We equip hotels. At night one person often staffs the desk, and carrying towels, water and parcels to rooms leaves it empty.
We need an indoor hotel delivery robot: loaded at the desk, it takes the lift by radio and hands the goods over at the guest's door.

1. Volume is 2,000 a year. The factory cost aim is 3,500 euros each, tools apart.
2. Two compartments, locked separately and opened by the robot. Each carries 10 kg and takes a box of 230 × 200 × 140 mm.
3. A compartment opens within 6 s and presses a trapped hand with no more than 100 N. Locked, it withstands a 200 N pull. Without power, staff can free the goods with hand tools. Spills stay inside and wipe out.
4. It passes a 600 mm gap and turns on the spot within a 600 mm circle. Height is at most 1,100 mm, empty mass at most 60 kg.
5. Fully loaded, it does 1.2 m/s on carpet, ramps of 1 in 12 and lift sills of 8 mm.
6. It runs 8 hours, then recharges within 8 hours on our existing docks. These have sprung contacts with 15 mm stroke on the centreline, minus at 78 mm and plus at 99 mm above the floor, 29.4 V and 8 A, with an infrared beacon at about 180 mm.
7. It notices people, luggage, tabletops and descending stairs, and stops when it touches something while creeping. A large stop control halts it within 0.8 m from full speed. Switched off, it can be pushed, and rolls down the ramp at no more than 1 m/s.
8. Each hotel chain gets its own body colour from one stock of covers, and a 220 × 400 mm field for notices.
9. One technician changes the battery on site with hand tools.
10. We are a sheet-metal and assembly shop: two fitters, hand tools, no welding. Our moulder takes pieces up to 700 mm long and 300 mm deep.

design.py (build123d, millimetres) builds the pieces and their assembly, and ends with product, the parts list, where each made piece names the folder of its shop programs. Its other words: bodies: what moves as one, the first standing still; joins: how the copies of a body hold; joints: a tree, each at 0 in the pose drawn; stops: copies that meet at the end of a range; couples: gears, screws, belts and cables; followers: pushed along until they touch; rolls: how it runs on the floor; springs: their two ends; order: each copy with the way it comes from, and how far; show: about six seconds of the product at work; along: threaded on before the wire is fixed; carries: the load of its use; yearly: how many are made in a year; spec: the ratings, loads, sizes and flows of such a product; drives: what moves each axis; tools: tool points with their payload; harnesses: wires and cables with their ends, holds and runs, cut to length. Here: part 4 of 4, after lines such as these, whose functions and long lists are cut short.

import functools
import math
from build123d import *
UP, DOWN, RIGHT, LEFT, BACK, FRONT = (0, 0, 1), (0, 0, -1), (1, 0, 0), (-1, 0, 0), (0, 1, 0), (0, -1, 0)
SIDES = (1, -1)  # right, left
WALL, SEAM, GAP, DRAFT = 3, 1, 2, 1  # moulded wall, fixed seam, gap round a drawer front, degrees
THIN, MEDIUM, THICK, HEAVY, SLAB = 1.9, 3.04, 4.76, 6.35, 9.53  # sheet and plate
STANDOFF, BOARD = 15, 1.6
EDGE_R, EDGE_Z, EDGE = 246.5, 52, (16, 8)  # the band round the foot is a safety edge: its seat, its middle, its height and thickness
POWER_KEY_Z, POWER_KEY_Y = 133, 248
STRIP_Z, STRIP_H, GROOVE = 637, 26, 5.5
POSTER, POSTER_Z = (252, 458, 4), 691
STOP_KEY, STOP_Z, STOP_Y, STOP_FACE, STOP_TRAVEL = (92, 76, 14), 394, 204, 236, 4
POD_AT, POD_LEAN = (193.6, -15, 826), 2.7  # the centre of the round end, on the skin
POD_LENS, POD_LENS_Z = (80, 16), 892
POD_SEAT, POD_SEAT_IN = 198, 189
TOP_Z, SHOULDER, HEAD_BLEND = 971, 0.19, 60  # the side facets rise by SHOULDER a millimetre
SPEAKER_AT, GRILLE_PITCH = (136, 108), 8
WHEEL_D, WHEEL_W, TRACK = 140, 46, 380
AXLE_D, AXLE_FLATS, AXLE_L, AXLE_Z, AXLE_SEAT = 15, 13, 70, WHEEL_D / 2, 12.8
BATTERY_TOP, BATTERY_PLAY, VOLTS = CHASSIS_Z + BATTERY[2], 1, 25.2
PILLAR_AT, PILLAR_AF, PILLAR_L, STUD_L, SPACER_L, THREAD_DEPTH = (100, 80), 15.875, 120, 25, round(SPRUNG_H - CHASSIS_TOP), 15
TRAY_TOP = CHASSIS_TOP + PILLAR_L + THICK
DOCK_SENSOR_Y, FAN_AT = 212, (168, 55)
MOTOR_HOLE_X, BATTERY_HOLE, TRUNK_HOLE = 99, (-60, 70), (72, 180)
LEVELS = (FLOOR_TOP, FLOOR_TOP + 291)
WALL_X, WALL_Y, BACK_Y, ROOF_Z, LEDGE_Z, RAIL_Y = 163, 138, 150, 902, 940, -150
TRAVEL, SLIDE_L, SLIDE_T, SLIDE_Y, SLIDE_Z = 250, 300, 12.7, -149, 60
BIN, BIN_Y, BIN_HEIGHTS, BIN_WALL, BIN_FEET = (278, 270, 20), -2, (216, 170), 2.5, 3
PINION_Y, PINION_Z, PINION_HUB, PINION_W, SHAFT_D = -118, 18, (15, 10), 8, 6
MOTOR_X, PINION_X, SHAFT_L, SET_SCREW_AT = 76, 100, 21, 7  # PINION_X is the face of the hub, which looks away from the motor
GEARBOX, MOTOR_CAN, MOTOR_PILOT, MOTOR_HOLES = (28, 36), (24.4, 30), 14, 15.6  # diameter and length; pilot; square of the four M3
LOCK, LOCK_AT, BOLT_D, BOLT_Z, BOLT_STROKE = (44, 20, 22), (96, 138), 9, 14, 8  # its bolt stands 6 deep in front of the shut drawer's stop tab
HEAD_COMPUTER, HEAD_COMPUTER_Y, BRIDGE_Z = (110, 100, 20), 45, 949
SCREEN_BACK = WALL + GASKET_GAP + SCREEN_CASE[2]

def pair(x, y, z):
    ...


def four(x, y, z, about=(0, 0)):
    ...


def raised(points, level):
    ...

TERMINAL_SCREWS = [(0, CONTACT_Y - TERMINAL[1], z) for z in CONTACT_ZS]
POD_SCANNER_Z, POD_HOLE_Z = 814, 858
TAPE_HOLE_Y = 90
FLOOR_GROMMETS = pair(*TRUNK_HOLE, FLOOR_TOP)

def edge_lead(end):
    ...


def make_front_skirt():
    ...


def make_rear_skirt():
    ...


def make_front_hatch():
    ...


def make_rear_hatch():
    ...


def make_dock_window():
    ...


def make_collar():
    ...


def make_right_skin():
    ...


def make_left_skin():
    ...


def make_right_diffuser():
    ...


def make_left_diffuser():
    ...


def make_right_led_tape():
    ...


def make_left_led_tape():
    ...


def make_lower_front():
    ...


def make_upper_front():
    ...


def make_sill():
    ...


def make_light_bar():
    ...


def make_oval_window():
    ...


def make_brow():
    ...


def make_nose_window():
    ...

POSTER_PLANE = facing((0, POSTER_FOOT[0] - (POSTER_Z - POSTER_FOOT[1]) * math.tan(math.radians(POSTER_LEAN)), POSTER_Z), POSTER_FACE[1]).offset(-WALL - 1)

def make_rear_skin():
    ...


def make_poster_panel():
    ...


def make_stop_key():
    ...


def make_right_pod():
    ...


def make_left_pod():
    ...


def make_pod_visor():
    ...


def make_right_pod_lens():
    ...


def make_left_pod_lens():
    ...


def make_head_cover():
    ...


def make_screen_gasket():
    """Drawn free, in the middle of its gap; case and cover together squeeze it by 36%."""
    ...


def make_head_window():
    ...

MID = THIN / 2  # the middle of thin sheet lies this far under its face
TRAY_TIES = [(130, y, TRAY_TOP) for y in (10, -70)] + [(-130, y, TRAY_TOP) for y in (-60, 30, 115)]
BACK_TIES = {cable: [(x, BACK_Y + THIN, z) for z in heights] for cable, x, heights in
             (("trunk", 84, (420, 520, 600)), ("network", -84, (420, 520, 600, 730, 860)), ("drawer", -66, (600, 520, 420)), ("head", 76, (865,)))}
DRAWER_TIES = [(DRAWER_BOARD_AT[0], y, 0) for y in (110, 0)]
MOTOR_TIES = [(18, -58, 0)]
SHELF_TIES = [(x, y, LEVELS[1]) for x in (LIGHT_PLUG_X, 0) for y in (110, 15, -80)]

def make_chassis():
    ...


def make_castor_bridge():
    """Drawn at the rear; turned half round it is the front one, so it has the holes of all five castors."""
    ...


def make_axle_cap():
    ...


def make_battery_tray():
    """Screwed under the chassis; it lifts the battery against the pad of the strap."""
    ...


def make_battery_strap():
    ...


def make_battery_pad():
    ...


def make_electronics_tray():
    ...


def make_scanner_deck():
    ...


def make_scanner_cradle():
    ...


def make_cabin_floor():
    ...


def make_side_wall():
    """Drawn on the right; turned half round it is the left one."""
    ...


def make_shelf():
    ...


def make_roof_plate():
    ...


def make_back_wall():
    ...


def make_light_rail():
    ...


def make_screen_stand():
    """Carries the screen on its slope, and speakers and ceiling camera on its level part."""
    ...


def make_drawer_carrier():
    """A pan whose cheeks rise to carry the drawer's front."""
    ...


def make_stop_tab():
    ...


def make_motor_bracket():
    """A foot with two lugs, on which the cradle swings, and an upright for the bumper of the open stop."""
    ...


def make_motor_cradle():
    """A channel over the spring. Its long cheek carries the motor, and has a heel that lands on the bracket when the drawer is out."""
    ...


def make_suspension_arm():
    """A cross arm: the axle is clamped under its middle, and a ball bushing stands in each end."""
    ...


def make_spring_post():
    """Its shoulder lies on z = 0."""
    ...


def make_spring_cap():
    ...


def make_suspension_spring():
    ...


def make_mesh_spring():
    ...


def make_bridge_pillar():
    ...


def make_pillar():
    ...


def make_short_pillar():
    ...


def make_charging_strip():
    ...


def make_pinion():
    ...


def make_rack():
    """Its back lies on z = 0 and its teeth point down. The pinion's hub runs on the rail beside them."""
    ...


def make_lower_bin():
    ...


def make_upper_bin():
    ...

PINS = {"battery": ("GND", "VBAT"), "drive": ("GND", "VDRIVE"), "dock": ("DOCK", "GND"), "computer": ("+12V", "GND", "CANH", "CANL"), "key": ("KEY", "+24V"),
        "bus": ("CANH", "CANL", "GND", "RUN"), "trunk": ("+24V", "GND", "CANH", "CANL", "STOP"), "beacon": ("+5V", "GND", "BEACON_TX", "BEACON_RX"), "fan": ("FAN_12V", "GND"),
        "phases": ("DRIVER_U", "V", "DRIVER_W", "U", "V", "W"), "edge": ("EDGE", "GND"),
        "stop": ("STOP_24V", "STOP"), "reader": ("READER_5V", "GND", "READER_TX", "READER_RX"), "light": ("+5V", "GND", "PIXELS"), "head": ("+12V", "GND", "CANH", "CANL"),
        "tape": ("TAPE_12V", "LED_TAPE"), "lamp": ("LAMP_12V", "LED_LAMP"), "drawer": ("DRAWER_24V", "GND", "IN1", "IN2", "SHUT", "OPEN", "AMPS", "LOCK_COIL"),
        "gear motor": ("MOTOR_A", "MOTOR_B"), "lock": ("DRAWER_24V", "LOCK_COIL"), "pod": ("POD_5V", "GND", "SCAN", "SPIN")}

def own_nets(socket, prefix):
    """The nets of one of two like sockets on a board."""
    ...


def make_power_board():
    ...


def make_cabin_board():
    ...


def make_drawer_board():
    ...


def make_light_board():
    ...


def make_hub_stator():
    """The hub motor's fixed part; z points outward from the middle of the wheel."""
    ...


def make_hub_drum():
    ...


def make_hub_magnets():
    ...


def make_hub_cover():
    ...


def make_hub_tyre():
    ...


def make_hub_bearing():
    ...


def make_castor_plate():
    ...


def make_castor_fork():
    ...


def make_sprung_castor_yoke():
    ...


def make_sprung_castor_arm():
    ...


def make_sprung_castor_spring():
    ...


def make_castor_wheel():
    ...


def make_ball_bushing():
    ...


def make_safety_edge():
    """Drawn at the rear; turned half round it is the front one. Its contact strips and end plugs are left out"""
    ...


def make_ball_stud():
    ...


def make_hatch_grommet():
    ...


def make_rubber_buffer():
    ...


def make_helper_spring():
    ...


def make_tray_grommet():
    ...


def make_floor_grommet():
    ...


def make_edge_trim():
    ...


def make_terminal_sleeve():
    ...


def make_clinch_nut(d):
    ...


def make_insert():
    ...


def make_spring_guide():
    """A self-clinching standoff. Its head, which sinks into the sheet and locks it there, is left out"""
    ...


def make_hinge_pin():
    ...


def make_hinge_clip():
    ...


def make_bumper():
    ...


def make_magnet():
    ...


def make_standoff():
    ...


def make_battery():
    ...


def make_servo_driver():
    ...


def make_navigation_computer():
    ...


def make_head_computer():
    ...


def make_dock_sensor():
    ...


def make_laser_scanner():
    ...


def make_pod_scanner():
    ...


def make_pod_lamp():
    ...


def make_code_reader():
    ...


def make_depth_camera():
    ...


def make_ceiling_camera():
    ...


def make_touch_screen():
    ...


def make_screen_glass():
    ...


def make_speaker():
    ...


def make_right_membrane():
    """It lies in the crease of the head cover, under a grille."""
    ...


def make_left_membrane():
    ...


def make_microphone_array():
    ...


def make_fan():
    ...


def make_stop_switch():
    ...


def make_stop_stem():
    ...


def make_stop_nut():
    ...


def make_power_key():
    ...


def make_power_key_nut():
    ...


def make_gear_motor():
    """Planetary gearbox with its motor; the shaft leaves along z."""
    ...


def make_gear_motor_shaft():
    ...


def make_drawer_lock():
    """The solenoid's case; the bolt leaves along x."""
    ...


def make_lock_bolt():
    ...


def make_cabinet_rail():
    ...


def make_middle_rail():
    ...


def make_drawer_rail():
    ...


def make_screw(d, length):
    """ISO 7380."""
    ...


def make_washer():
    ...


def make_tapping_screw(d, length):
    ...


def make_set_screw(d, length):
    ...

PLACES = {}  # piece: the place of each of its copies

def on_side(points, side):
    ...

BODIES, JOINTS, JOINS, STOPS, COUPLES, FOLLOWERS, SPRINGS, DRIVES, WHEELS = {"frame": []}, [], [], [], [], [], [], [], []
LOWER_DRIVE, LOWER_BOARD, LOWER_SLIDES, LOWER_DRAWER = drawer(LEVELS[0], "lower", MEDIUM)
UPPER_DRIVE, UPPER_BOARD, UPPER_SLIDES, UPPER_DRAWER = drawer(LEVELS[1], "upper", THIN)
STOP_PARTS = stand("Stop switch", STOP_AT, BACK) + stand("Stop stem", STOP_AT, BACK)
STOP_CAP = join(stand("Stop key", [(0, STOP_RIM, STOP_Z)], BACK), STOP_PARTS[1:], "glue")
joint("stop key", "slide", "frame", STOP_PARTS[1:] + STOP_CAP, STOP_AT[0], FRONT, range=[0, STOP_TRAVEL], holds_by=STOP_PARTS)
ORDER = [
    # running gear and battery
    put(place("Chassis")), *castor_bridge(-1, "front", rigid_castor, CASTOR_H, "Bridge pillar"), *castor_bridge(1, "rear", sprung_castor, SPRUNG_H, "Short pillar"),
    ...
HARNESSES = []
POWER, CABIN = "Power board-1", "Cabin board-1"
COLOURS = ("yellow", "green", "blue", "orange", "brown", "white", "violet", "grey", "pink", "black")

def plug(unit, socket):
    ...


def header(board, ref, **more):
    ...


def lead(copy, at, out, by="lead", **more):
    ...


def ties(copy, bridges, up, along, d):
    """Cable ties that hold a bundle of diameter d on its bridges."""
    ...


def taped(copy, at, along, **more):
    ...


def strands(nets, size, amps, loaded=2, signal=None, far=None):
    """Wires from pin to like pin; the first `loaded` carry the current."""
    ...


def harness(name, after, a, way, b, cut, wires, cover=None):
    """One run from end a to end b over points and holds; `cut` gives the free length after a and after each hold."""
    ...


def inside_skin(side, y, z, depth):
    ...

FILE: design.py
def base_wiring():
    for side, hand in zip(SIDES, ("Right", "Left")):
        phases, signals = own_nets("phases", hand), [f"{hand.upper()}_{net}" for net in ("5V", "0V", "HALL_U", "HALL_V", "HALL_W", "A", "B")]
        # The phases run from the driver to the brake relay and from there to the motor, one wire to a contact
        wires = [[net, f"{'ba'[k // 3]}.{k % 3 + 1}", f"c.{k + 1}", f"AWG18 silicone {COLOURS[k % 3]}", 6.3] for k, net in enumerate(phases)]
        ends = {"a": lead(f"Hub stator-{1 + (side < 0)}", (side * (TRACK / 2 - AXLE_L), 0, AXLE_Z), (-side, 0, 0)),
                "b": plug("Servo driver", hand.lower()) | {"keyed": "label"}, "c": header(POWER, "J10" if side > 0 else "J11", keyed="label")}
        fork = {"tie": f"Pillar-{6 - side}", "at": [side * PILLAR_AT[0], PILLAR_AT[1] - PILLAR_AF / 2 - 3.9, TRAY_TOP + 52], "along": list(UP)}
        runs = [("a", 215, [(98, 0, 90), (MOTOR_HOLE_X, 0, TRAY_TOP), (100, 34, 198)], "fork"), ("fork", 150, [(84, 50, 260), (50, 15, 256)], "b"), ("fork", 125, [(82, 72, 254), (80, 102, 252)], "c")]
        HARNESSES.append({"name": f"{hand} motor", "after": POWER, "ends": ends, "holds": {"fork": fork},
                          "runs": [{"via": [start, cut, *map(list, on_side(way, side)), end], "cover": "sleeve"} for start, cut, way, end in runs],
                          "wires": wires + strands(phases[:3] + signals, "AWG26", 0.05)[3:]})
    harness("Battery lead", POWER, lead("Battery-1", (*BATTERY_HOLE, BATTERY_TOP), UP), [(*BATTERY_HOLE, 220), (-63, 90, 244)], header(POWER, "J1"), [160], strands(PINS["battery"], "AWG14 silicone", 14))
    harness("Drive supply", POWER, header(POWER, "J2", keyed="female socket"), [(-24, 72, 258)], plug("Servo driver", "power") | {"keyed": "label"}, [140], strands(PINS["drive"], "AWG14 silicone", 12.6))
    harness("Drive bus", POWER, header(POWER, "J6", keyed="label"), [(37, 70, 230)], plug("Servo driver", "bus"), [110], strands(PINS["bus"], "AWG26", 0.05), "twisted")
    harness("Computer", POWER, header(POWER, "J4"), [(68, 90, 230), (105, 52, 205), *ties("Electronics tray-1", TRAY_TIES[:2], UP, FRONT, 4.2), (112, -118, 186)],
            plug("Navigation computer", "power"), [165, 85, 100], strands(PINS["computer"], "AWG22", 1.6), "twisted")
    harness("Fan", POWER, lead("Fan-1", (FAN_AT[0] - 15, FAN_AT[1] + 30, TRAY_TOP + 8), BACK), [(128, 118, 192), (90, 128, 212)], header(POWER, "J9"), [125], strands(PINS["fan"], "AWG26", 0.1), "twisted")
    harness("Dock sensor", POWER, header(POWER, "J8"), [(11, 196, 212)], plug("Dock sensor", "data"), [70], strands(PINS["beacon"], "AWG26", 0.05))
    harness("Scanner", "@scanner deck", plug("Navigation computer", "scanner"), [(0, -120, 258)], plug("Laser scanner", "data"), [95],
            strands(("+12V", "GND", "TX+", "TX-", "RX+", "RX-"), "AWG28", 0.25), "twisted")
    harness("Power key", "@Rear hatch", lead("Power key-1", (0, POWER_KEY_Y - 24, POWER_KEY_Z), FRONT), [(-30, 208, 134), (-58, 212, TRAY_TOP), (-40, 202, 216)], header(POWER, "J5"), [200],
            strands(PINS["key"], "AWG22", 2.8), "sleeve")
    front_way = [(-100, -208, 150), (-104, -206, 176), *[taped("Electronics tray-1", (x, y, TRAY_TOP + 1.3), BACK) for x, y in ((-116, -170), (-160, -60), (-160, 60))], (-120, 130, 218)]
    for k, (end, name, way, ref, cut) in enumerate(((-1, "Front", front_way, "J12", [40, 160, 125, 125, 170]), (1, "Rear", [(66, 210, TRAY_TOP), (58, 194, 216)], "J13", [40, 175])), 1):
        on_skirt = taped(f"{name} skirt-1", (end * 66, end * 234, 88), UP, after=f"Safety edge-{k}")  # keeps the lead off the castors
        harness(f"{name} edge", f"@{name} skirt", lead(f"Safety edge-{k}", edge_lead(end), (0, -end, 0)), [on_skirt, *way], header(POWER, ref, keyed="label"), cut, strands(own_nets("edge", name), "AWG26", 0.05), "twisted")
    bench = "Terminal sleeve-2"  # the rings go under their screws while the skirt lies on the bench; the plug goes in through the hatch
    rings = {name: lead(f"Terminal sleeve-{k + 1}", TERMINAL_SCREWS[k], LEFT, "ring M3", row=list(FRONT), after=bench) for k, name in enumerate(("minus", "plus"))}
    stem, plus, minus = 150, 70, 80
    HARNESSES.append({"name": "Dock", "after": "@Rear skirt", "ends": {"a": header(POWER, "J3"), **rings}, "holds": {"fork": taped("Rear skirt-1", (-68, 229, 115), DOWN, after=bench)},
                      "runs": [{"via": ["a", stem, [-66, 192, 222], [-68, 209, TRAY_TOP], "fork"], "cover": "sleeve"}, ["fork", plus, "plus"], ["fork", minus, "minus"]],
                      "wires": [["DOCK", "a.1", "plus.1", "AWG16 silicone red", 8], ["GND", "a.2", "minus.1", "AWG16 silicone black", 8]]})


def cabin_wiring():
    (right_hole, left_hole), window = FLOOR_GROMMETS, BACK_Y + MID
    cores = [[net, str(k), str(k), colour, 1.5 if k < 3 else 0.05] for k, (net, colour) in enumerate(zip(PINS["trunk"], ("white", "brown", "green", "yellow", "grey")), 1)]  # CAN has a pair of its own
    harness("Trunk", CABIN, header(POWER, "J7"), [(70, 176, 290), right_hole, *ties("Back wall-1", BACK_TIES["trunk"], BACK, UP, 5.6), (58, 168, 690)], header(CABIN, "trunk"), [240, 105, 85, 145],
            {"kind": "3x2x0.34 twisted pair cable", "d": 5.6, "cores": cores})
    harness("Network", CABIN, plug("Navigation computer", "net"),
            [(-118, -112, 185), *ties("Electronics tray-1", TRAY_TIES[2:], UP, BACK, 3.8), (-112, 165, 205), (-76, 180, 295), left_hole,
             *ties("Back wall-1", BACK_TIES["network"], BACK, UP, 3.8), (-86, 168, 898), (-94, 152, 924), (-110, 100, 917)],
            plug("Head computer", "net"), [95, 95, 90, 310, 105, 85, 135, 135, 175], {"kind": "Cat6 slim patch cable", "d": 3.8, "amps": 0.05})
    ways = ([*ties("Back wall-1", BACK_TIES["drawer"], BACK, DOWN, 4.2), (-62, 160, 380), (-62, window, LEVELS[0] + 19)], [(-34, 171, 680), (-46, window, LEVELS[1] + 19)])
    for k, (name, level, plate, way, cut) in enumerate(zip(("Lower", "Upper"), LEVELS, ("Cabin floor-1", "Shelf-1"), ways, ([145, 85, 105, 115, 115, 90], [155, 115, 90])), 1):
        board = f"Drawer board-{k}"
        harness(f"{name} drawer", CABIN, header(CABIN, f"{name.lower()} drawer", keyed="label"), way + ties(plate, raised(DRAWER_TIES, level), UP, FRONT, 4.2), header(board, "J1"), cut,
                strands(own_nets("drawer", name), "AWG26", 0.65, far=PINS["drawer"]), "sleeve")
        motor = lead(f"Gear motor-{k}", (MOTOR_X - GEARBOX[1] - MOTOR_CAN[1] + 5, PINION_Y + MOTOR_CAN[0] / 2, level + PINION_Z), BACK)
        harness(f"{name} drawer motor", board, header(board, "J2", keyed="label"), raised([(-48, -36, 18), (4, -24, 14)], level) + ties(plate, raised(MOTOR_TIES, level), UP, FRONT, 2), motor, [155, 55],
                strands(PINS["gear motor"], "AWG26", 0.35), "twisted")
        lock = lead(f"Drawer lock-{k}", (LOCK_AT[0] - LOCK[0] / 2, LOCK_AT[1] - LOCK[1] / 2, level + 8), FRONT)
        harness(f"{name} lock", board, header(board, "J3", keyed="label"), [taped(plate, (-60, 5, level + 1.5), BACK), (-16, 52, level + 18), taped(plate, (36, 70, level + 1.5), RIGHT)], lock, [95, 135, 80],
                strands(PINS["lock"], "AWG26", 0.3), "twisted")
    harness("Light bar", CABIN, header(CABIN, "light"), [(-12, 171, 680), (-20, window, LEVELS[1] + 19), *ties("Shelf-1", SHELF_TIES[:3], UP, FRONT, 3)], header("Light board-1", "J1"), [145, 100, 100, 75],
            strands(PINS["light"], "AWG24", 0.6), "twisted")
    harness("Code reader", CABIN, header(CABIN, "reader"), [(3, 171, 680), (0, window, LEVELS[1] + 19), *ties("Shelf-1", SHELF_TIES[3:], UP, FRONT, 2.4)], plug("Code reader", "data"), [140, 100, 100, 57],
            strands(PINS["reader"], "AWG26", 0.2), "twisted")
    for side, hand in zip(SIDES, ("Right", "Left")):
        k, skin, after, socket = 1 + (side < 0), f"{hand} skin-1", f"@{hand} side", hand.lower()
        on_bench = lambda y, z, along: taped(skin, inside_skin(side, y, z, WALL + 1.5), along, after=f"{hand} diffuser-1")
        round_corner = lambda z: [*on_side([(170, 135, z), (152, 162, z)], side), taped("Back wall-1", (side * 128, BACK_Y + THIN + 1.2, z), (-side, 0, 0))]
        harness(f"{hand} pod scanner", after, lead(f"Pod scanner-{k}", (side * (POD_SEAT + 8), POD_AT[1], POD_SCANNER_Z + 19), UP),
                on_side([(194, POD_AT[1] + 2, POD_HOLE_Z - 5), (178, 10, 835)], side) + [on_bench(60, 802, BACK)] + round_corner(802), header(CABIN, f"{socket} pod"), [130, 135, 65], strands(own_nets("pod", hand), "AWG28", 0.2), "twisted")
        harness(f"{hand} pod lamp", after, lead(f"Pod lamp-{k}", (side * (POD_SEAT + 2), POD_AT[1], POD_LENS_Z - 7), DOWN),
                on_side([(194, POD_AT[1] - 2, POD_HOLE_Z + 5), (175, -15, 835), (180, 10, 794)], side) + [on_bench(40, 788, BACK)] + round_corner(788), header(CABIN, f"{socket} lamp"), [145, 155, 65], strands(PINS["lamp"], "AWG28", 0.06), "twisted")
        harness(f"{hand} tape", after, lead(f"{hand} LED tape-1", inside_skin(side, TAPE_HOLE_Y, STRIP_Z, GROOVE - 0.1), (-side, 0, 0)),
                [(side * 171, 94, 660), on_bench(100, 720, UP), *round_corner(768)], header(CABIN, f"{socket} tape"), [95, 120, 65],
                strands(PINS["tape"], "AWG26", 0.15), "twisted")
    harness("Stop", CABIN, header(CABIN, "stop"), [taped("Rear skin-1", POSTER_PLANE.from_local_coords((36, POSTER_Z - z, -WALL - 1.7)), DOWN, after="Stop nut-1") for z in (570, 470)], lead("Stop switch-1", (10, STOP_Y - 30, STOP_Z), RIGHT), [175, 105, 115], strands(PINS["stop"], "AWG22", 0.05), "twisted")


def head_wiring():
    usb, after = {"kind": "USB cable", "d": 3.5, "amps": 0.8}, "@screen"
    harness("Head supply", after, header(CABIN, "head"), [*ties("Back wall-1", BACK_TIES["head"], BACK, UP, 3.8), (79, 162, 900), (82, 146, 922), (86, 100, 914)], plug("Head computer", "power"), [55, 150], strands(PINS["head"], "AWG22", 1.3), "twisted")
    harness("Screen", after, plug("Head computer", "screen"), [(112, 38, 914), (130, 15, 927)], plug("Touch screen", "data"), [120], usb)
    harness("Depth camera", "Head computer-1", plug("Head computer", "depth"), [(98, -8, 909), taped("Roof plate-1", (95, -70, ROOF_Z + 1.9), FRONT), (90, -132, 906)], plug("Depth camera", "data"), [100, 115], usb)
    harness("Ceiling camera", after, plug("Head computer", "sky"), [(-80, 35, 920), (-72, 72, 950), (-35, 80, 957)], plug("Ceiling camera", "data"), [170],
            strands(("+5V", "GND", "D+", "D-"), "AWG28", 0.2), "twisted")
    harness("Microphones", after, plug("Head computer", "voice"), [(-88, -2, 910), taped("Roof plate-1", (-100, -35, ROOF_Z + 1.5), FRONT), (-102, -95, 912), (-88, -122, 921)], plug("Microphone array", "data"), [75, 125],
            strands(("+5V", "GND", "D+", "D-"), "AWG28", 0.1), "twisted")
    for k, (side, hand) in enumerate(zip(SIDES, ("Right", "Left")), 1):
        harness(f"{hand} speaker", after, plug("Head computer", hand.lower()), [(side * 120, 58, 926)], lead(f"Speaker-{k}", (side * SPEAKER_AT[0], SPEAKER_AT[1] - 15, BRIDGE_Z - 13), FRONT), [115],
                strands([f"{hand.upper()}_SOUND{pole}" for pole in "+-"], "AWG26", 0.8), "twisted")


base_wiring()
cabin_wiring()
head_wiring()


def copies(piece, shape):
    return [at * shape for at in PLACES[piece]]


if __name__ == "__main__":
    assembly = Compound(children=[
        *copies("Front skirt", make_front_skirt()),  # Front skirt
        *copies("Rear skirt", make_rear_skirt()),  # Rear skirt
        *copies("Front hatch", make_front_hatch()),  # Front hatch
        *copies("Rear hatch", make_rear_hatch()),  # Rear hatch
        *copies("Dock window", make_dock_window()),  # Dock window
        *copies("Collar", make_collar()),  # Collar
        *copies("Right skin", make_right_skin()),  # Right skin
        *copies("Left skin", make_left_skin()),  # Left skin
        *copies("Right diffuser", make_right_diffuser()),  # Right diffuser
        *copies("Left diffuser", make_left_diffuser()),  # Left diffuser
        *copies("Lower front", make_lower_front()),  # Lower front
        *copies("Upper front", make_upper_front()),  # Upper front
        *copies("Sill", make_sill()),  # Sill
        *copies("Light bar", make_light_bar()),  # Light bar
        *copies("Oval window", make_oval_window()),  # Oval window
        *copies("Brow", make_brow()),  # Brow
        *copies("Nose window", make_nose_window()),  # Nose window
        *copies("Rear skin", make_rear_skin()),  # Rear skin
        *copies("Poster panel", make_poster_panel()),  # Poster panel
        *copies("Stop key", make_stop_key()),  # Stop key
        *copies("Right pod", make_right_pod()),  # Right pod
        *copies("Left pod", make_left_pod()),  # Left pod
        *copies("Pod visor", make_pod_visor()),  # Pod visor
        *copies("Right pod lens", make_right_pod_lens()),  # Right pod lens
        *copies("Left pod lens", make_left_pod_lens()),  # Left pod lens
        *copies("Head cover", make_head_cover()),  # Head cover
        *copies("Head window", make_head_window()),  # Head window
        *copies("Chassis", make_chassis()),  # Chassis
        *copies("Castor bridge", make_castor_bridge()),  # Castor bridge
        *copies("Axle cap", make_axle_cap()),  # Axle cap
        *copies("Cabin floor", make_cabin_floor()),  # Cabin floor
        *copies("Battery tray", make_battery_tray()),  # Battery tray
        *copies("Electronics tray", make_electronics_tray()),  # Electronics tray
        *copies("Stop tab", make_stop_tab()),  # Stop tab
        *copies("Battery strap", make_battery_strap()),  # Battery strap
        *copies("Scanner cradle", make_scanner_cradle()),  # Scanner cradle
        *copies("Back wall", make_back_wall()),  # Back wall
        *copies("Light rail", make_light_rail()),  # Light rail
        *copies("Motor bracket", make_motor_bracket()),  # Motor bracket
        *copies("Motor cradle", make_motor_cradle()),  # Motor cradle
        *copies("Side wall", make_side_wall()),  # Side wall
        *copies("Shelf", make_shelf()),  # Shelf
        *copies("Roof plate", make_roof_plate()),  # Roof plate
        *copies("Screen stand", make_screen_stand()),  # Screen stand
        *copies("Drawer carrier", make_drawer_carrier()),  # Drawer carrier
        *copies("Scanner deck", make_scanner_deck()),  # Scanner deck
        *copies("Battery pad", make_battery_pad()),  # Battery pad
        *copies("Screen gasket", make_screen_gasket()),  # Screen gasket
        *copies("Suspension arm", make_suspension_arm()),  # Suspension arm
        *copies("Spring post", make_spring_post()),  # Spring post
        *copies("Spring cap", make_spring_cap()),  # Spring cap
        *copies("Suspension spring", make_suspension_spring()),  # Suspension spring
        *copies("Mesh spring", make_mesh_spring()),  # Mesh spring
        *copies("Pillar", make_pillar()),  # Pillar
        *copies("Short pillar", make_short_pillar()),  # Short pillar
        *copies("Bridge pillar", make_bridge_pillar()),  # Bridge pillar
        *copies("Charging strip", make_charging_strip()),  # Charging strip
        *copies("Pinion", make_pinion()),  # Pinion
        *copies("Rack", make_rack()),  # Rack
        *copies("Lower bin", make_lower_bin()),  # Lower bin
        *copies("Upper bin", make_upper_bin()),  # Upper bin
        *copies("Power board", make_power_board()),  # Power board
        *copies("Cabin board", make_cabin_board()),  # Cabin board
        *copies("Drawer board", make_drawer_board()),  # Drawer board
        *copies("Light board", make_light_board()),  # Light board
        *copies("Hub stator", make_hub_stator()),  # Hub stator
        *copies("Hub drum", make_hub_drum()),  # Hub drum
        *copies("Hub magnets", make_hub_magnets()),  # Hub magnets
        *copies("Hub cover", make_hub_cover()),  # Hub cover
        *copies("Hub tyre", make_hub_tyre()),  # Hub tyre
        *copies("Hub bearing", make_hub_bearing()),  # Hub bearing
        *copies("Castor plate", make_castor_plate()),  # Castor plate
        *copies("Castor fork", make_castor_fork()),  # Castor fork
        *copies("Castor wheel", make_castor_wheel()),  # Castor wheel
        *copies("Sprung castor plate", make_castor_plate()),  # Sprung castor plate
        *copies("Sprung castor yoke", make_sprung_castor_yoke()),  # Sprung castor yoke
        *copies("Sprung castor arm", make_sprung_castor_arm()),  # Sprung castor arm
        *copies("Sprung castor spring", make_sprung_castor_spring()),  # Sprung castor spring
        *copies("Sprung castor wheel", make_castor_wheel()),  # Sprung castor wheel
        *copies("Ball bushing", make_ball_bushing()),  # Ball bushing
        *copies("Safety edge", make_safety_edge()),  # Safety edge
        *copies("Ball stud", make_ball_stud()),  # Ball stud
        *copies("Hatch grommet", make_hatch_grommet()),  # Hatch grommet
        *copies("Rubber buffer", make_rubber_buffer()),  # Rubber buffer
        *copies("Helper spring", make_helper_spring()),  # Helper spring
        *copies("Tray grommet", make_tray_grommet()),  # Tray grommet
        *copies("Floor grommet", make_floor_grommet()),  # Floor grommet
        *copies("Edge trim", make_edge_trim()),  # Edge trim
        *copies("Terminal sleeve", make_terminal_sleeve()),  # Terminal sleeve
        *copies("Standoff", make_standoff()),  # Standoff
        *copies("Battery", make_battery()),  # Battery
        *copies("Servo driver", make_servo_driver()),  # Servo driver
        *copies("Navigation computer", make_navigation_computer()),  # Navigation computer
        *copies("Head computer", make_head_computer()),  # Head computer
        *copies("Dock sensor", make_dock_sensor()),  # Dock sensor
        *copies("Laser scanner", make_laser_scanner()),  # Laser scanner
        *copies("Pod scanner", make_pod_scanner()),  # Pod scanner
        *copies("Pod lamp", make_pod_lamp()),  # Pod lamp
        *copies("Right LED tape", make_right_led_tape()),  # Right LED tape
        *copies("Left LED tape", make_left_led_tape()),  # Left LED tape
        *copies("Code reader", make_code_reader()),  # Code reader
        *copies("Depth camera", make_depth_camera()),  # Depth camera
        *copies("Ceiling camera", make_ceiling_camera()),  # Ceiling camera
        *copies("Touch screen", make_touch_screen()),  # Touch screen
        *copies("Screen glass", make_screen_glass()),  # Screen glass
        *copies("Speaker", make_speaker()),  # Speaker
        *copies("Right membrane", make_right_membrane()),  # Right membrane
        *copies("Left membrane", make_left_membrane()),  # Left membrane
        *copies("Microphone array", make_microphone_array()),  # Microphone array
        *copies("Fan", make_fan()),  # Fan
        *copies("Stop switch", make_stop_switch()),  # Stop switch
        *copies("Stop stem", make_stop_stem()),  # Stop stem
        *copies("Stop nut", make_stop_nut()),  # Stop nut
        *copies("Power key", make_power_key()),  # Power key
        *copies("Power key nut", make_power_key_nut()),  # Power key nut
        *copies("Gear motor", make_gear_motor()),  # Gear motor
        *copies("Gear motor shaft", make_gear_motor_shaft()),  # Gear motor shaft
        *copies("Drawer lock", make_drawer_lock()),  # Drawer lock
        *copies("Lock bolt", make_lock_bolt()),  # Lock bolt
        *copies("Cabinet rail", make_cabinet_rail()),  # Cabinet rail
        *copies("Middle rail", make_middle_rail()),  # Middle rail
        *copies("Drawer rail", make_drawer_rail()),  # Drawer rail
        *copies("Clinch nut M3", make_clinch_nut(3)),  # Clinch nut M3
        *copies("Clinch nut M4", make_clinch_nut(4)),  # Clinch nut M4
        *copies("Insert M3", make_insert()),  # Insert M3
        *copies("Spring guide", make_spring_guide()),  # Spring guide
        *copies("Hinge pin", make_hinge_pin()),  # Hinge pin
        *copies("Hinge clip", make_hinge_clip()),  # Hinge clip
        *copies("Washer", make_washer()),  # Washer
        *copies("Bumper", make_bumper()),  # Bumper
        *copies("Magnet", make_magnet()),  # Magnet
        *copies("Set screw M3x4", make_set_screw(3, 4)),  # Set screw M3x4
        *copies("Stud M6x25", make_set_screw(6, STUD_L)),  # Stud M6x25
        *copies("Tapping screw 2.9", make_tapping_screw(2.9, 9.5)),  # Tapping screw 2.9
        *copies("Tapping screw 4.2", make_tapping_screw(4.2, 13)),  # Tapping screw 4.2
        *copies("Screw M3x6", make_screw(3, 6)),  # Screw M3x6
        *copies("Screw M3x8", make_screw(3, 8)),  # Screw M3x8
        *copies("Screw M3x10", make_screw(3, 10)),  # Screw M3x10
        *copies("Screw M3x16", make_screw(3, 16)),  # Screw M3x16
        *copies("Screw M4x6", make_screw(4, 6)),  # Screw M4x6
        *copies("Screw M4x8", make_screw(4, 8)),  # Screw M4x8
        *copies("Screw M4x10", make_screw(4, 10)),  # Screw M4x10
        *copies("Screw M4x20", make_screw(4, 20)),  # Screw M4x20
        *copies("Screw M6x8", make_screw(6, 8)),  # Screw M6x8
        *copies("Screw M6x12", make_screw(6, 12)),  # Screw M6x12
        *copies("Screw M6x16", make_screw(6, 16)),  # Screw M6x16
        *copies("Screw M6x20", make_screw(6, 20)),  # Screw M6x20
    ])

# The green is a film on the shells
WHITE, GREEN, GREY, OPAL, DARK, ZINC = "#f1efea plastic", "#7fb32e plastic", "#7a7370 plastic", "#d9f5ec plastic", "black plastic", "zinc steel"
HUB_MOTOR = "hub servo motor 5.5 inch, 24 V 150 W, 5 N m, 0.92 ohm between phases, with Hall sensors, encoder and cable"
CASTOR = "apparatus castor 65 x 20, swivelling, trail 20, grey rubber tread, 60 mm square plate, 86 high, 45 kg"
SPRUNG_CASTOR = "sprung swing-arm castor 65 x 20, swivelling, trail 20, 60 mm square plate, 92.5 high under 65 N, 28 N/mm, 14 mm travel, 45 kg"
GEAR_MOTOR = "planetary gear motor 28 mm, 24 V, 71:1, 60 rpm, 0.28 N m, back-drivable, 6 mm D shaft in ball bearings for 100 N, with leads"
VENT = "self-adhesive waterproof acoustic membrane 44 x 44"
SOLENOID = "solenoid cabinet lock 24 V 0.3 A, sprung bevelled bolt, 8 mm stroke, holds 500 N, with release knob and leads"
SLIDE = "ball-bearing drawer slide 35 x 300, full extension, 25 kg"
SCREEN = "open-frame touch screen 9 inch, USB-C, 5 V 4 W"
STOP_SWITCH = "emergency stop switch 22 mm for a palm key, stem guided over 33 mm, push-pull latching, 2 NC, 5 A, with leads"
POWER_SWITCH = "panel push button 16 mm, latching, flush, 5 A, with leads"


def made(folder, material, finish):
    return {"folder": folder, "material": material, "finish": finish}


def unit(sold_as, material, finish, grams, threads=()):
    return {"bought": sold_as, "material": material, "finish": finish, "grams": grams, "threads": list(threads)}


def tapped(d, mouths, way, depth, pitch=None, male=False):
    return [{"male": male, "d": d, "pitch": pitch or {3: 0.5, 4: 0.7}[d], "from": list(p), "to": list(Vector(p) + Vector(way) * depth)} for p in mouths]


def served(name):
    """A drawer is unlocked, runs out and in, and is locked again."""
    runs = [{"move": {f"{name} drawer": by, f"{name} right middle rail": by / 2, f"{name} left middle rail": by / 2}, "seconds": 1.2} for by in (TRAVEL, 0)]
    return [{"move": {f"{name} lock": BOLT_STROKE}, "seconds": 0.1}, *runs, {"move": {f"{name} lock": 0}, "seconds": 0.1}]


product = {
    "name": "Hotel delivery robot",
    "yearly": 2000,
    "pieces": {
        "Front skirt": made("front_skirt", "ABS", WHITE),
        "Rear skirt": made("rear_skirt", "ABS", WHITE),
        "Front hatch": made("front_hatch", "ABS", WHITE),
        "Rear hatch": made("rear_hatch", "ABS", WHITE),
        "Dock window": made("dock_window", "PC", DARK),
        "Collar": made("collar", "ABS", WHITE),
        "Right skin": made("right_skin", "ABS", GREEN),
        "Left skin": made("left_skin", "ABS", GREEN),
        "Right diffuser": made("right_diffuser", "PC", OPAL),
        "Left diffuser": made("left_diffuser", "PC", OPAL),
        "Lower front": made("lower_front", "ABS", GREEN),
        "Upper front": made("upper_front", "ABS", GREEN),
        "Sill": made("sill", "ABS", GREEN),
        "Light bar": made("light_bar", "PC", OPAL),
        "Oval window": made("oval_window", "acrylic", DARK),
        "Brow": made("brow", "ABS", GREY),
        "Nose window": made("nose_window", "PC", DARK),
        "Rear skin": made("rear_skin", "ABS", GREEN),
        "Poster panel": made("poster_panel", "acrylic", GREEN),
        "Stop key": made("stop_key", "PC", "#c8202a plastic"),
        "Right pod": made("right_pod", "ABS", WHITE),
        "Left pod": made("left_pod", "ABS", WHITE),
        "Pod visor": made("pod_visor", "PC", DARK),
        "Right pod lens": made("right_pod_lens", "PC", OPAL),
        "Left pod lens": made("left_pod_lens", "PC", OPAL),
        "Head cover": made("head_cover", "ABS", GREY),
        "Head window": made("head_window", "acrylic", DARK),
        "Chassis": made("chassis", "mild steel S235", ZINC),
        "Castor bridge": made("castor_bridge", "mild steel S235", ZINC),
        "Axle cap": made("axle_cap", "mild steel S235", ZINC),
        "Cabin floor": made("cabin_floor", "mild steel S235", ZINC),
        "Battery tray": made("battery_tray", "mild steel S235", ZINC),
        "Electronics tray": made("electronics_tray", "mild steel S235", ZINC),
        "Stop tab": made("stop_tab", "mild steel S235", ZINC),
        "Battery strap": made("battery_strap", "galvanised steel DX51D", ZINC),
        "Scanner cradle": made("scanner_cradle", "galvanised steel DX51D", ZINC),
        "Back wall": made("back_wall", "galvanised steel DX51D", ZINC),
        "Light rail": made("light_rail", "galvanised steel DX51D", ZINC),
        "Motor bracket": made("motor_bracket", "galvanised steel DX51D", ZINC),
        "Motor cradle": made("motor_cradle", "galvanised steel DX51D", ZINC),
        "Side wall": made("side_wall", "aluminium 5052-H32", "aluminium"),
        "Shelf": made("shelf", "aluminium 5052-H32", "aluminium"),
        "Roof plate": made("roof_plate", "aluminium 5052-H32", "aluminium"),
        "Screen stand": made("screen_stand", "aluminium 5052-H32", "aluminium"),
        "Drawer carrier": made("drawer_carrier", "aluminium 5052-H32", "aluminium"),
        "Scanner deck": made("scanner_deck", "galvanised steel DX51D", "white paint"),
        "Battery pad": made("battery_pad", "foam", "black rubber"),
        "Screen gasket": made("screen_gasket", "foam", "black rubber"),
        "Suspension arm": made("suspension_arm", "aluminium 6061-T6", "aluminium"),
        "Spring post": made("spring_post", "hardened shaft steel", "steel"),
        "Spring cap": made("spring_cap", "aluminium 6061-T6", "aluminium"),
        "Suspension spring": made("suspension_spring", "spring steel", "blackened steel"),
        "Mesh spring": made("mesh_spring", "spring steel", "blackened steel"),
        "Pillar": made("pillar", "aluminium 6061-T6", "aluminium"),
        "Short pillar": made("short_pillar", "aluminium 6061-T6", "aluminium"),
        "Bridge pillar": made("bridge_pillar", "free-cutting steel 11SMnPb30", ZINC),
        "Charging strip": made("charging_strip", "brass C360", "nickel"),
        "Pinion": made("pinion", "brass C360", "brass"),
        "Rack": made("rack", "acetal (POM)", WHITE),
        "Lower bin": made("lower_bin", "ABS", "#d8d8d4 plastic"),
        "Upper bin": made("upper_bin", "ABS", "#d8d8d4 plastic"),
        "Power board": made("power_board", "FR4", "green plastic"),
        "Cabin board": made("cabin_board", "FR4", "green plastic"),
        "Drawer board": made("drawer_board", "FR4", "green plastic"),
        "Light board": made("light_board", "FR4", "green plastic"),
        "Hub stator": unit(HUB_MOTOR, "steel", "copper", 1400),
        "Hub drum": unit(HUB_MOTOR, "aluminium", "black paint", 620),
        "Hub magnets": unit(HUB_MOTOR, "steel", "nickel", 170),
        "Hub cover": unit(HUB_MOTOR, "aluminium", "aluminium", 130),
        "Hub tyre": unit(HUB_MOTOR, "rubber", "black rubber", 270),
        "Hub bearing": unit(HUB_MOTOR, "steel", "steel", 30),
        "Castor plate": unit(CASTOR, "steel", ZINC, 86),
        "Castor fork": unit(CASTOR, "steel", ZINC, 100),
        "Castor wheel": unit(CASTOR, "rubber", "grey rubber", 62),
        "Sprung castor plate": unit(SPRUNG_CASTOR, "steel", ZINC, 86),
        "Sprung castor yoke": unit(SPRUNG_CASTOR, "steel", ZINC, 92),
        "Sprung castor arm": unit(SPRUNG_CASTOR, "steel", ZINC, 54),
        "Sprung castor spring": unit(SPRUNG_CASTOR, "spring steel", ZINC, 13),
        "Sprung castor wheel": unit(SPRUNG_CASTOR, "rubber", "grey rubber", 62),
        "Ball bushing": unit("linear ball bushing LMB8LUU, 12.7 x 22.23 x 60.3, sealed", "steel", "steel", 80),
        "Safety edge": unit("hollow safety edge 16 x 8, 770 long, switches at 1 mm, 4.5 mm overtravel, self-adhesive, with 8k2 end resistor and lead", "TPE", WHITE, 48),
        "Ball stud": unit("ball stud 4.8 with tapping shank 2.9 x 8", "steel", ZINC, 1.6, tapped(2.9, [(0, 0, 0)], DOWN, 8, -1.1, True)),
        "Hatch grommet": unit("rubber grommet for ball stud 4.8, 6.4 mm hole, 2.5 mm panel", "rubber", "black rubber", 0.2),
        "Rubber buffer": unit("rubber bump stop ring 22 x 12.4 x 4.2", "rubber", "black rubber", 1.3),
        "Helper spring": unit("cellular polyurethane buffer 19 x 12.8 x 25, 40 N/mm, 12 mm stroke", "foam", "#d9c48a rubber", 3),
        "Tray grommet": unit("rubber grommet, 35 mm hole, 5 mm panel", "rubber", "black rubber", 3),
        "Floor grommet": unit("rubber grommet, 24 mm hole, 3 mm panel", "rubber", "black rubber", 1.7),
        "Edge trim": unit("rubber edge trim for 2 mm sheet, 245 long", "rubber", "black rubber", 3),
        "Washer": unit("heavy washer DIN 7349 M6, 17 x 3, 200 HV", "steel", ZINC, 4.6),
        "Terminal sleeve": unit("brass spacer sleeve 6 x 3.2 x 5", "brass", "nickel", 0.9),
        "Standoff": unit("brass board standoff M3, 15 high, with 6 mm stud", "brass", "brass", 3.2, tapped(3, [(0, 0, STANDOFF)], DOWN, 8) + tapped(3, [(0, 0, 0)], DOWN, 6, male=True)),
        "Battery": unit("lithium-ion battery pack 25.2 V 35 Ah, 7S7P of 21700 cells, with protection board, thermistor and XT60 lead", "PVC", "#2a62b8 plastic", 4900),
        "Servo driver": unit("two-channel hub servo driver 24 V, 2 x 15 A, CAN, with quick-stop input", "aluminium", "black paint", 430),
        "Navigation computer": unit("fanless navigation computer 12 V 15 W, CAN, Ethernet, inertial sensor", "aluminium", "dark grey paint", 750),
        "Head computer": unit("interface computer 12 V 8 W with 4G, Wi-Fi, lift radio, aerials and audio amplifier", "aluminium", "dark grey paint", 260),

        "Dock sensor": unit("infrared docking receiver 5 V", "ABS", DARK, 18),
        "Laser scanner": unit("planar laser scanner 25 m, 270 degrees, 12 V 3 W", "PC", DARK, 190, tapped(3, four(20, 20, 0), UP, 6)),
        "Pod scanner": unit("miniature laser scanner 12 m, 5 V 1 W, with lead", "PC", DARK, 45, tapped(3, pair(14, 0, 0), UP, 9)),
        "Pod lamp": unit("LED module 12 V 0.7 W, self-adhesive, with leads", "PC", WHITE, 4),
        "Right LED tape": unit("LED tape 12 V 1.7 W, 60 a metre, self-adhesive, with leads", "PET", WHITE, 9),
        "Left LED tape": unit("LED tape 12 V 1.7 W, 60 a metre, self-adhesive, with leads", "PET", WHITE, 9),
        "Code reader": unit("code reader camera module 5 V 1 W", "ABS", DARK, 14, tapped(3, pair(14, 0, 0), BACK, 6)),
        "Depth camera": unit("depth camera 0.15 to 3 m, USB, 5 V 2 W", "aluminium", "black paint", 60, tapped(3, pair(22.5, 0, 0), UP, 6)),
        "Ceiling camera": unit("infrared camera module, USB, 5 V 1 W", "ABS", DARK, 10),
        "Touch screen": unit(SCREEN, "aluminium", "black paint", 380, tapped(4, four(37.5, 37.5, -SCREEN_BACK), UP, 5)),
        "Screen glass": unit(SCREEN, "glass", "#a9c4ff plastic", 60),
        "Speaker": unit("full-range loudspeaker 40 x 40 x 18, 4 ohm, 3 W, with leads", "steel", "black paint", 44),
        "Right membrane": unit(VENT, "fabric", "black paint", 0.4),
        "Left membrane": unit(VENT, "fabric", "black paint", 0.4),
        "Microphone array": unit("linear array of four microphones, 35 mm pitch, USB, 5 V 0.5 W, waterproof ports, self-adhesive", "ABS", DARK, 12),
        "Fan": unit("axial fan 60 x 60 x 15, 12 V 1 W, 28 m3/h, with leads", "PBT", DARK, 40),
        "Stop switch": unit(STOP_SWITCH, "steel", "stainless steel", 38, tapped(22, [(0, 0, 0)], DOWN, 14, 1, True)),
        "Stop stem": unit(STOP_SWITCH, "PC", DARK, 5),
        "Stop nut": unit(STOP_SWITCH, "brass", "nickel", 4, tapped(22, [(0, 0, 0)], UP, 3, 1)),
        "Power key": unit(POWER_SWITCH, "steel", "stainless steel", 16, tapped(16, [(0, 0, 0)], DOWN, 14, 1, True)),
        "Power key nut": unit(POWER_SWITCH, "brass", "nickel", 3, tapped(16, [(0, 0, 0)], UP, 3, 1)),
        "Gear motor": unit(GEAR_MOTOR, "steel", "nickel", 147, tapped(3, four(MOTOR_HOLES / 2, MOTOR_HOLES / 2, 0), DOWN, 5)),
        "Gear motor shaft": unit(GEAR_MOTOR, "steel", "steel", 9),
        "Drawer lock": unit(SOLENOID, "steel", ZINC, 95),
        "Lock bolt": unit(SOLENOID, "steel", "nickel", 19),
        "Cabinet rail": unit(SLIDE, "steel", ZINC, 111),
        "Middle rail": unit(SLIDE, "steel", ZINC, 105),
        "Drawer rail": unit(SLIDE, "steel", ZINC, 84),
        "Clinch nut M3": {"bought": "CLINCH M3"},
        "Clinch nut M4": {"bought": "CLINCH M4"},
        "Insert M3": {"bought": "INSERT M3x6"},
        "Spring guide": {"bought": "STANDOFF M4x12"},
        "Hinge pin": unit("headed pin 5 x 49 with a groove for an E-clip", "steel", ZINC, 8),
        "Hinge clip": {"bought": "DIN6799 4"},
        "Bumper": {"bought": "FOOT 12x7"},
        "Magnet": {"bought": "MAGNET 10x5"},
        "Set screw M3x4": {"bought": "ISO4026 M3x4"},
        "Stud M6x25": {"bought": "ISO4026 M6x25"},
        "Tapping screw 2.9": {"bought": "TAPPING 2.9x9.5"},
        "Tapping screw 4.2": {"bought": "TAPPING 4.2x13"},
        "Screw M3x6": {"bought": "ISO7380 M3x6"},
        "Screw M3x8": {"bought": "ISO7380 M3x8"},
        "Screw M3x10": {"bought": "ISO7380 M3x10"},
        "Screw M3x16": {"bought": "ISO7380 M3x16"},
        "Screw M4x6": {"bought": "ISO7380 M4x6"},
        "Screw M4x8": {"bought": "ISO7380 M4x8"},
        "Screw M4x10": {"bought": "ISO7380 M4x10"},
        "Screw M4x20": {"bought": "ISO7380 M4x20"},
        "Screw M6x8": {"bought": "ISO7380 M6x8"},
        "Screw M6x12": {"bought": "ISO7380 M6x12"},
        "Screw M6x16": {"bought": "ISO7380 M6x16"},
        "Screw M6x20": {"bought": "ISO7380 M6x20"},
    },
    "bodies": BODIES, "joints": JOINTS, "joins": JOINS, "stops": STOPS, "couples": COUPLES, "followers": FOLLOWERS, "springs": SPRINGS, "drives": DRIVES,
    "rolls": {"along": list(FRONT), "wheels": WHEELS},
    "harnesses": HARNESSES,
    "order": ORDER,
    "tools": [{"on": f"{name} bin-1", "at": [0, BIN_Y, level + SLIDE_Z], "payload_kg": 10} for name, level in zip(("Lower", "Upper"), LEVELS)],
    "carries": [{"on": ["Lower bin-1"], "newtons": 100}, {"on": ["Upper bin-1"], "newtons": 100}],
    "show": [{"move": {"roll": 500}, "seconds": 2}, {"light": True, "seconds": 0.5},
             *served("upper"), *served("lower"), {"move": {"roll": 0}, "seconds": 1.5}],
    # At the pack, the electronics take 55 W, the idle driver 4 W, and rolling loaded on carpet 35 W; nine tenths of 882 Wh last 8.4 hours.
    "spec": {"size": [2 * (EDGE_R + EDGE[1])] * 2 + [TOP_Z], "grams": 52000, "volts": VOLTS, "watts": 94, "run_hours": 8},
}
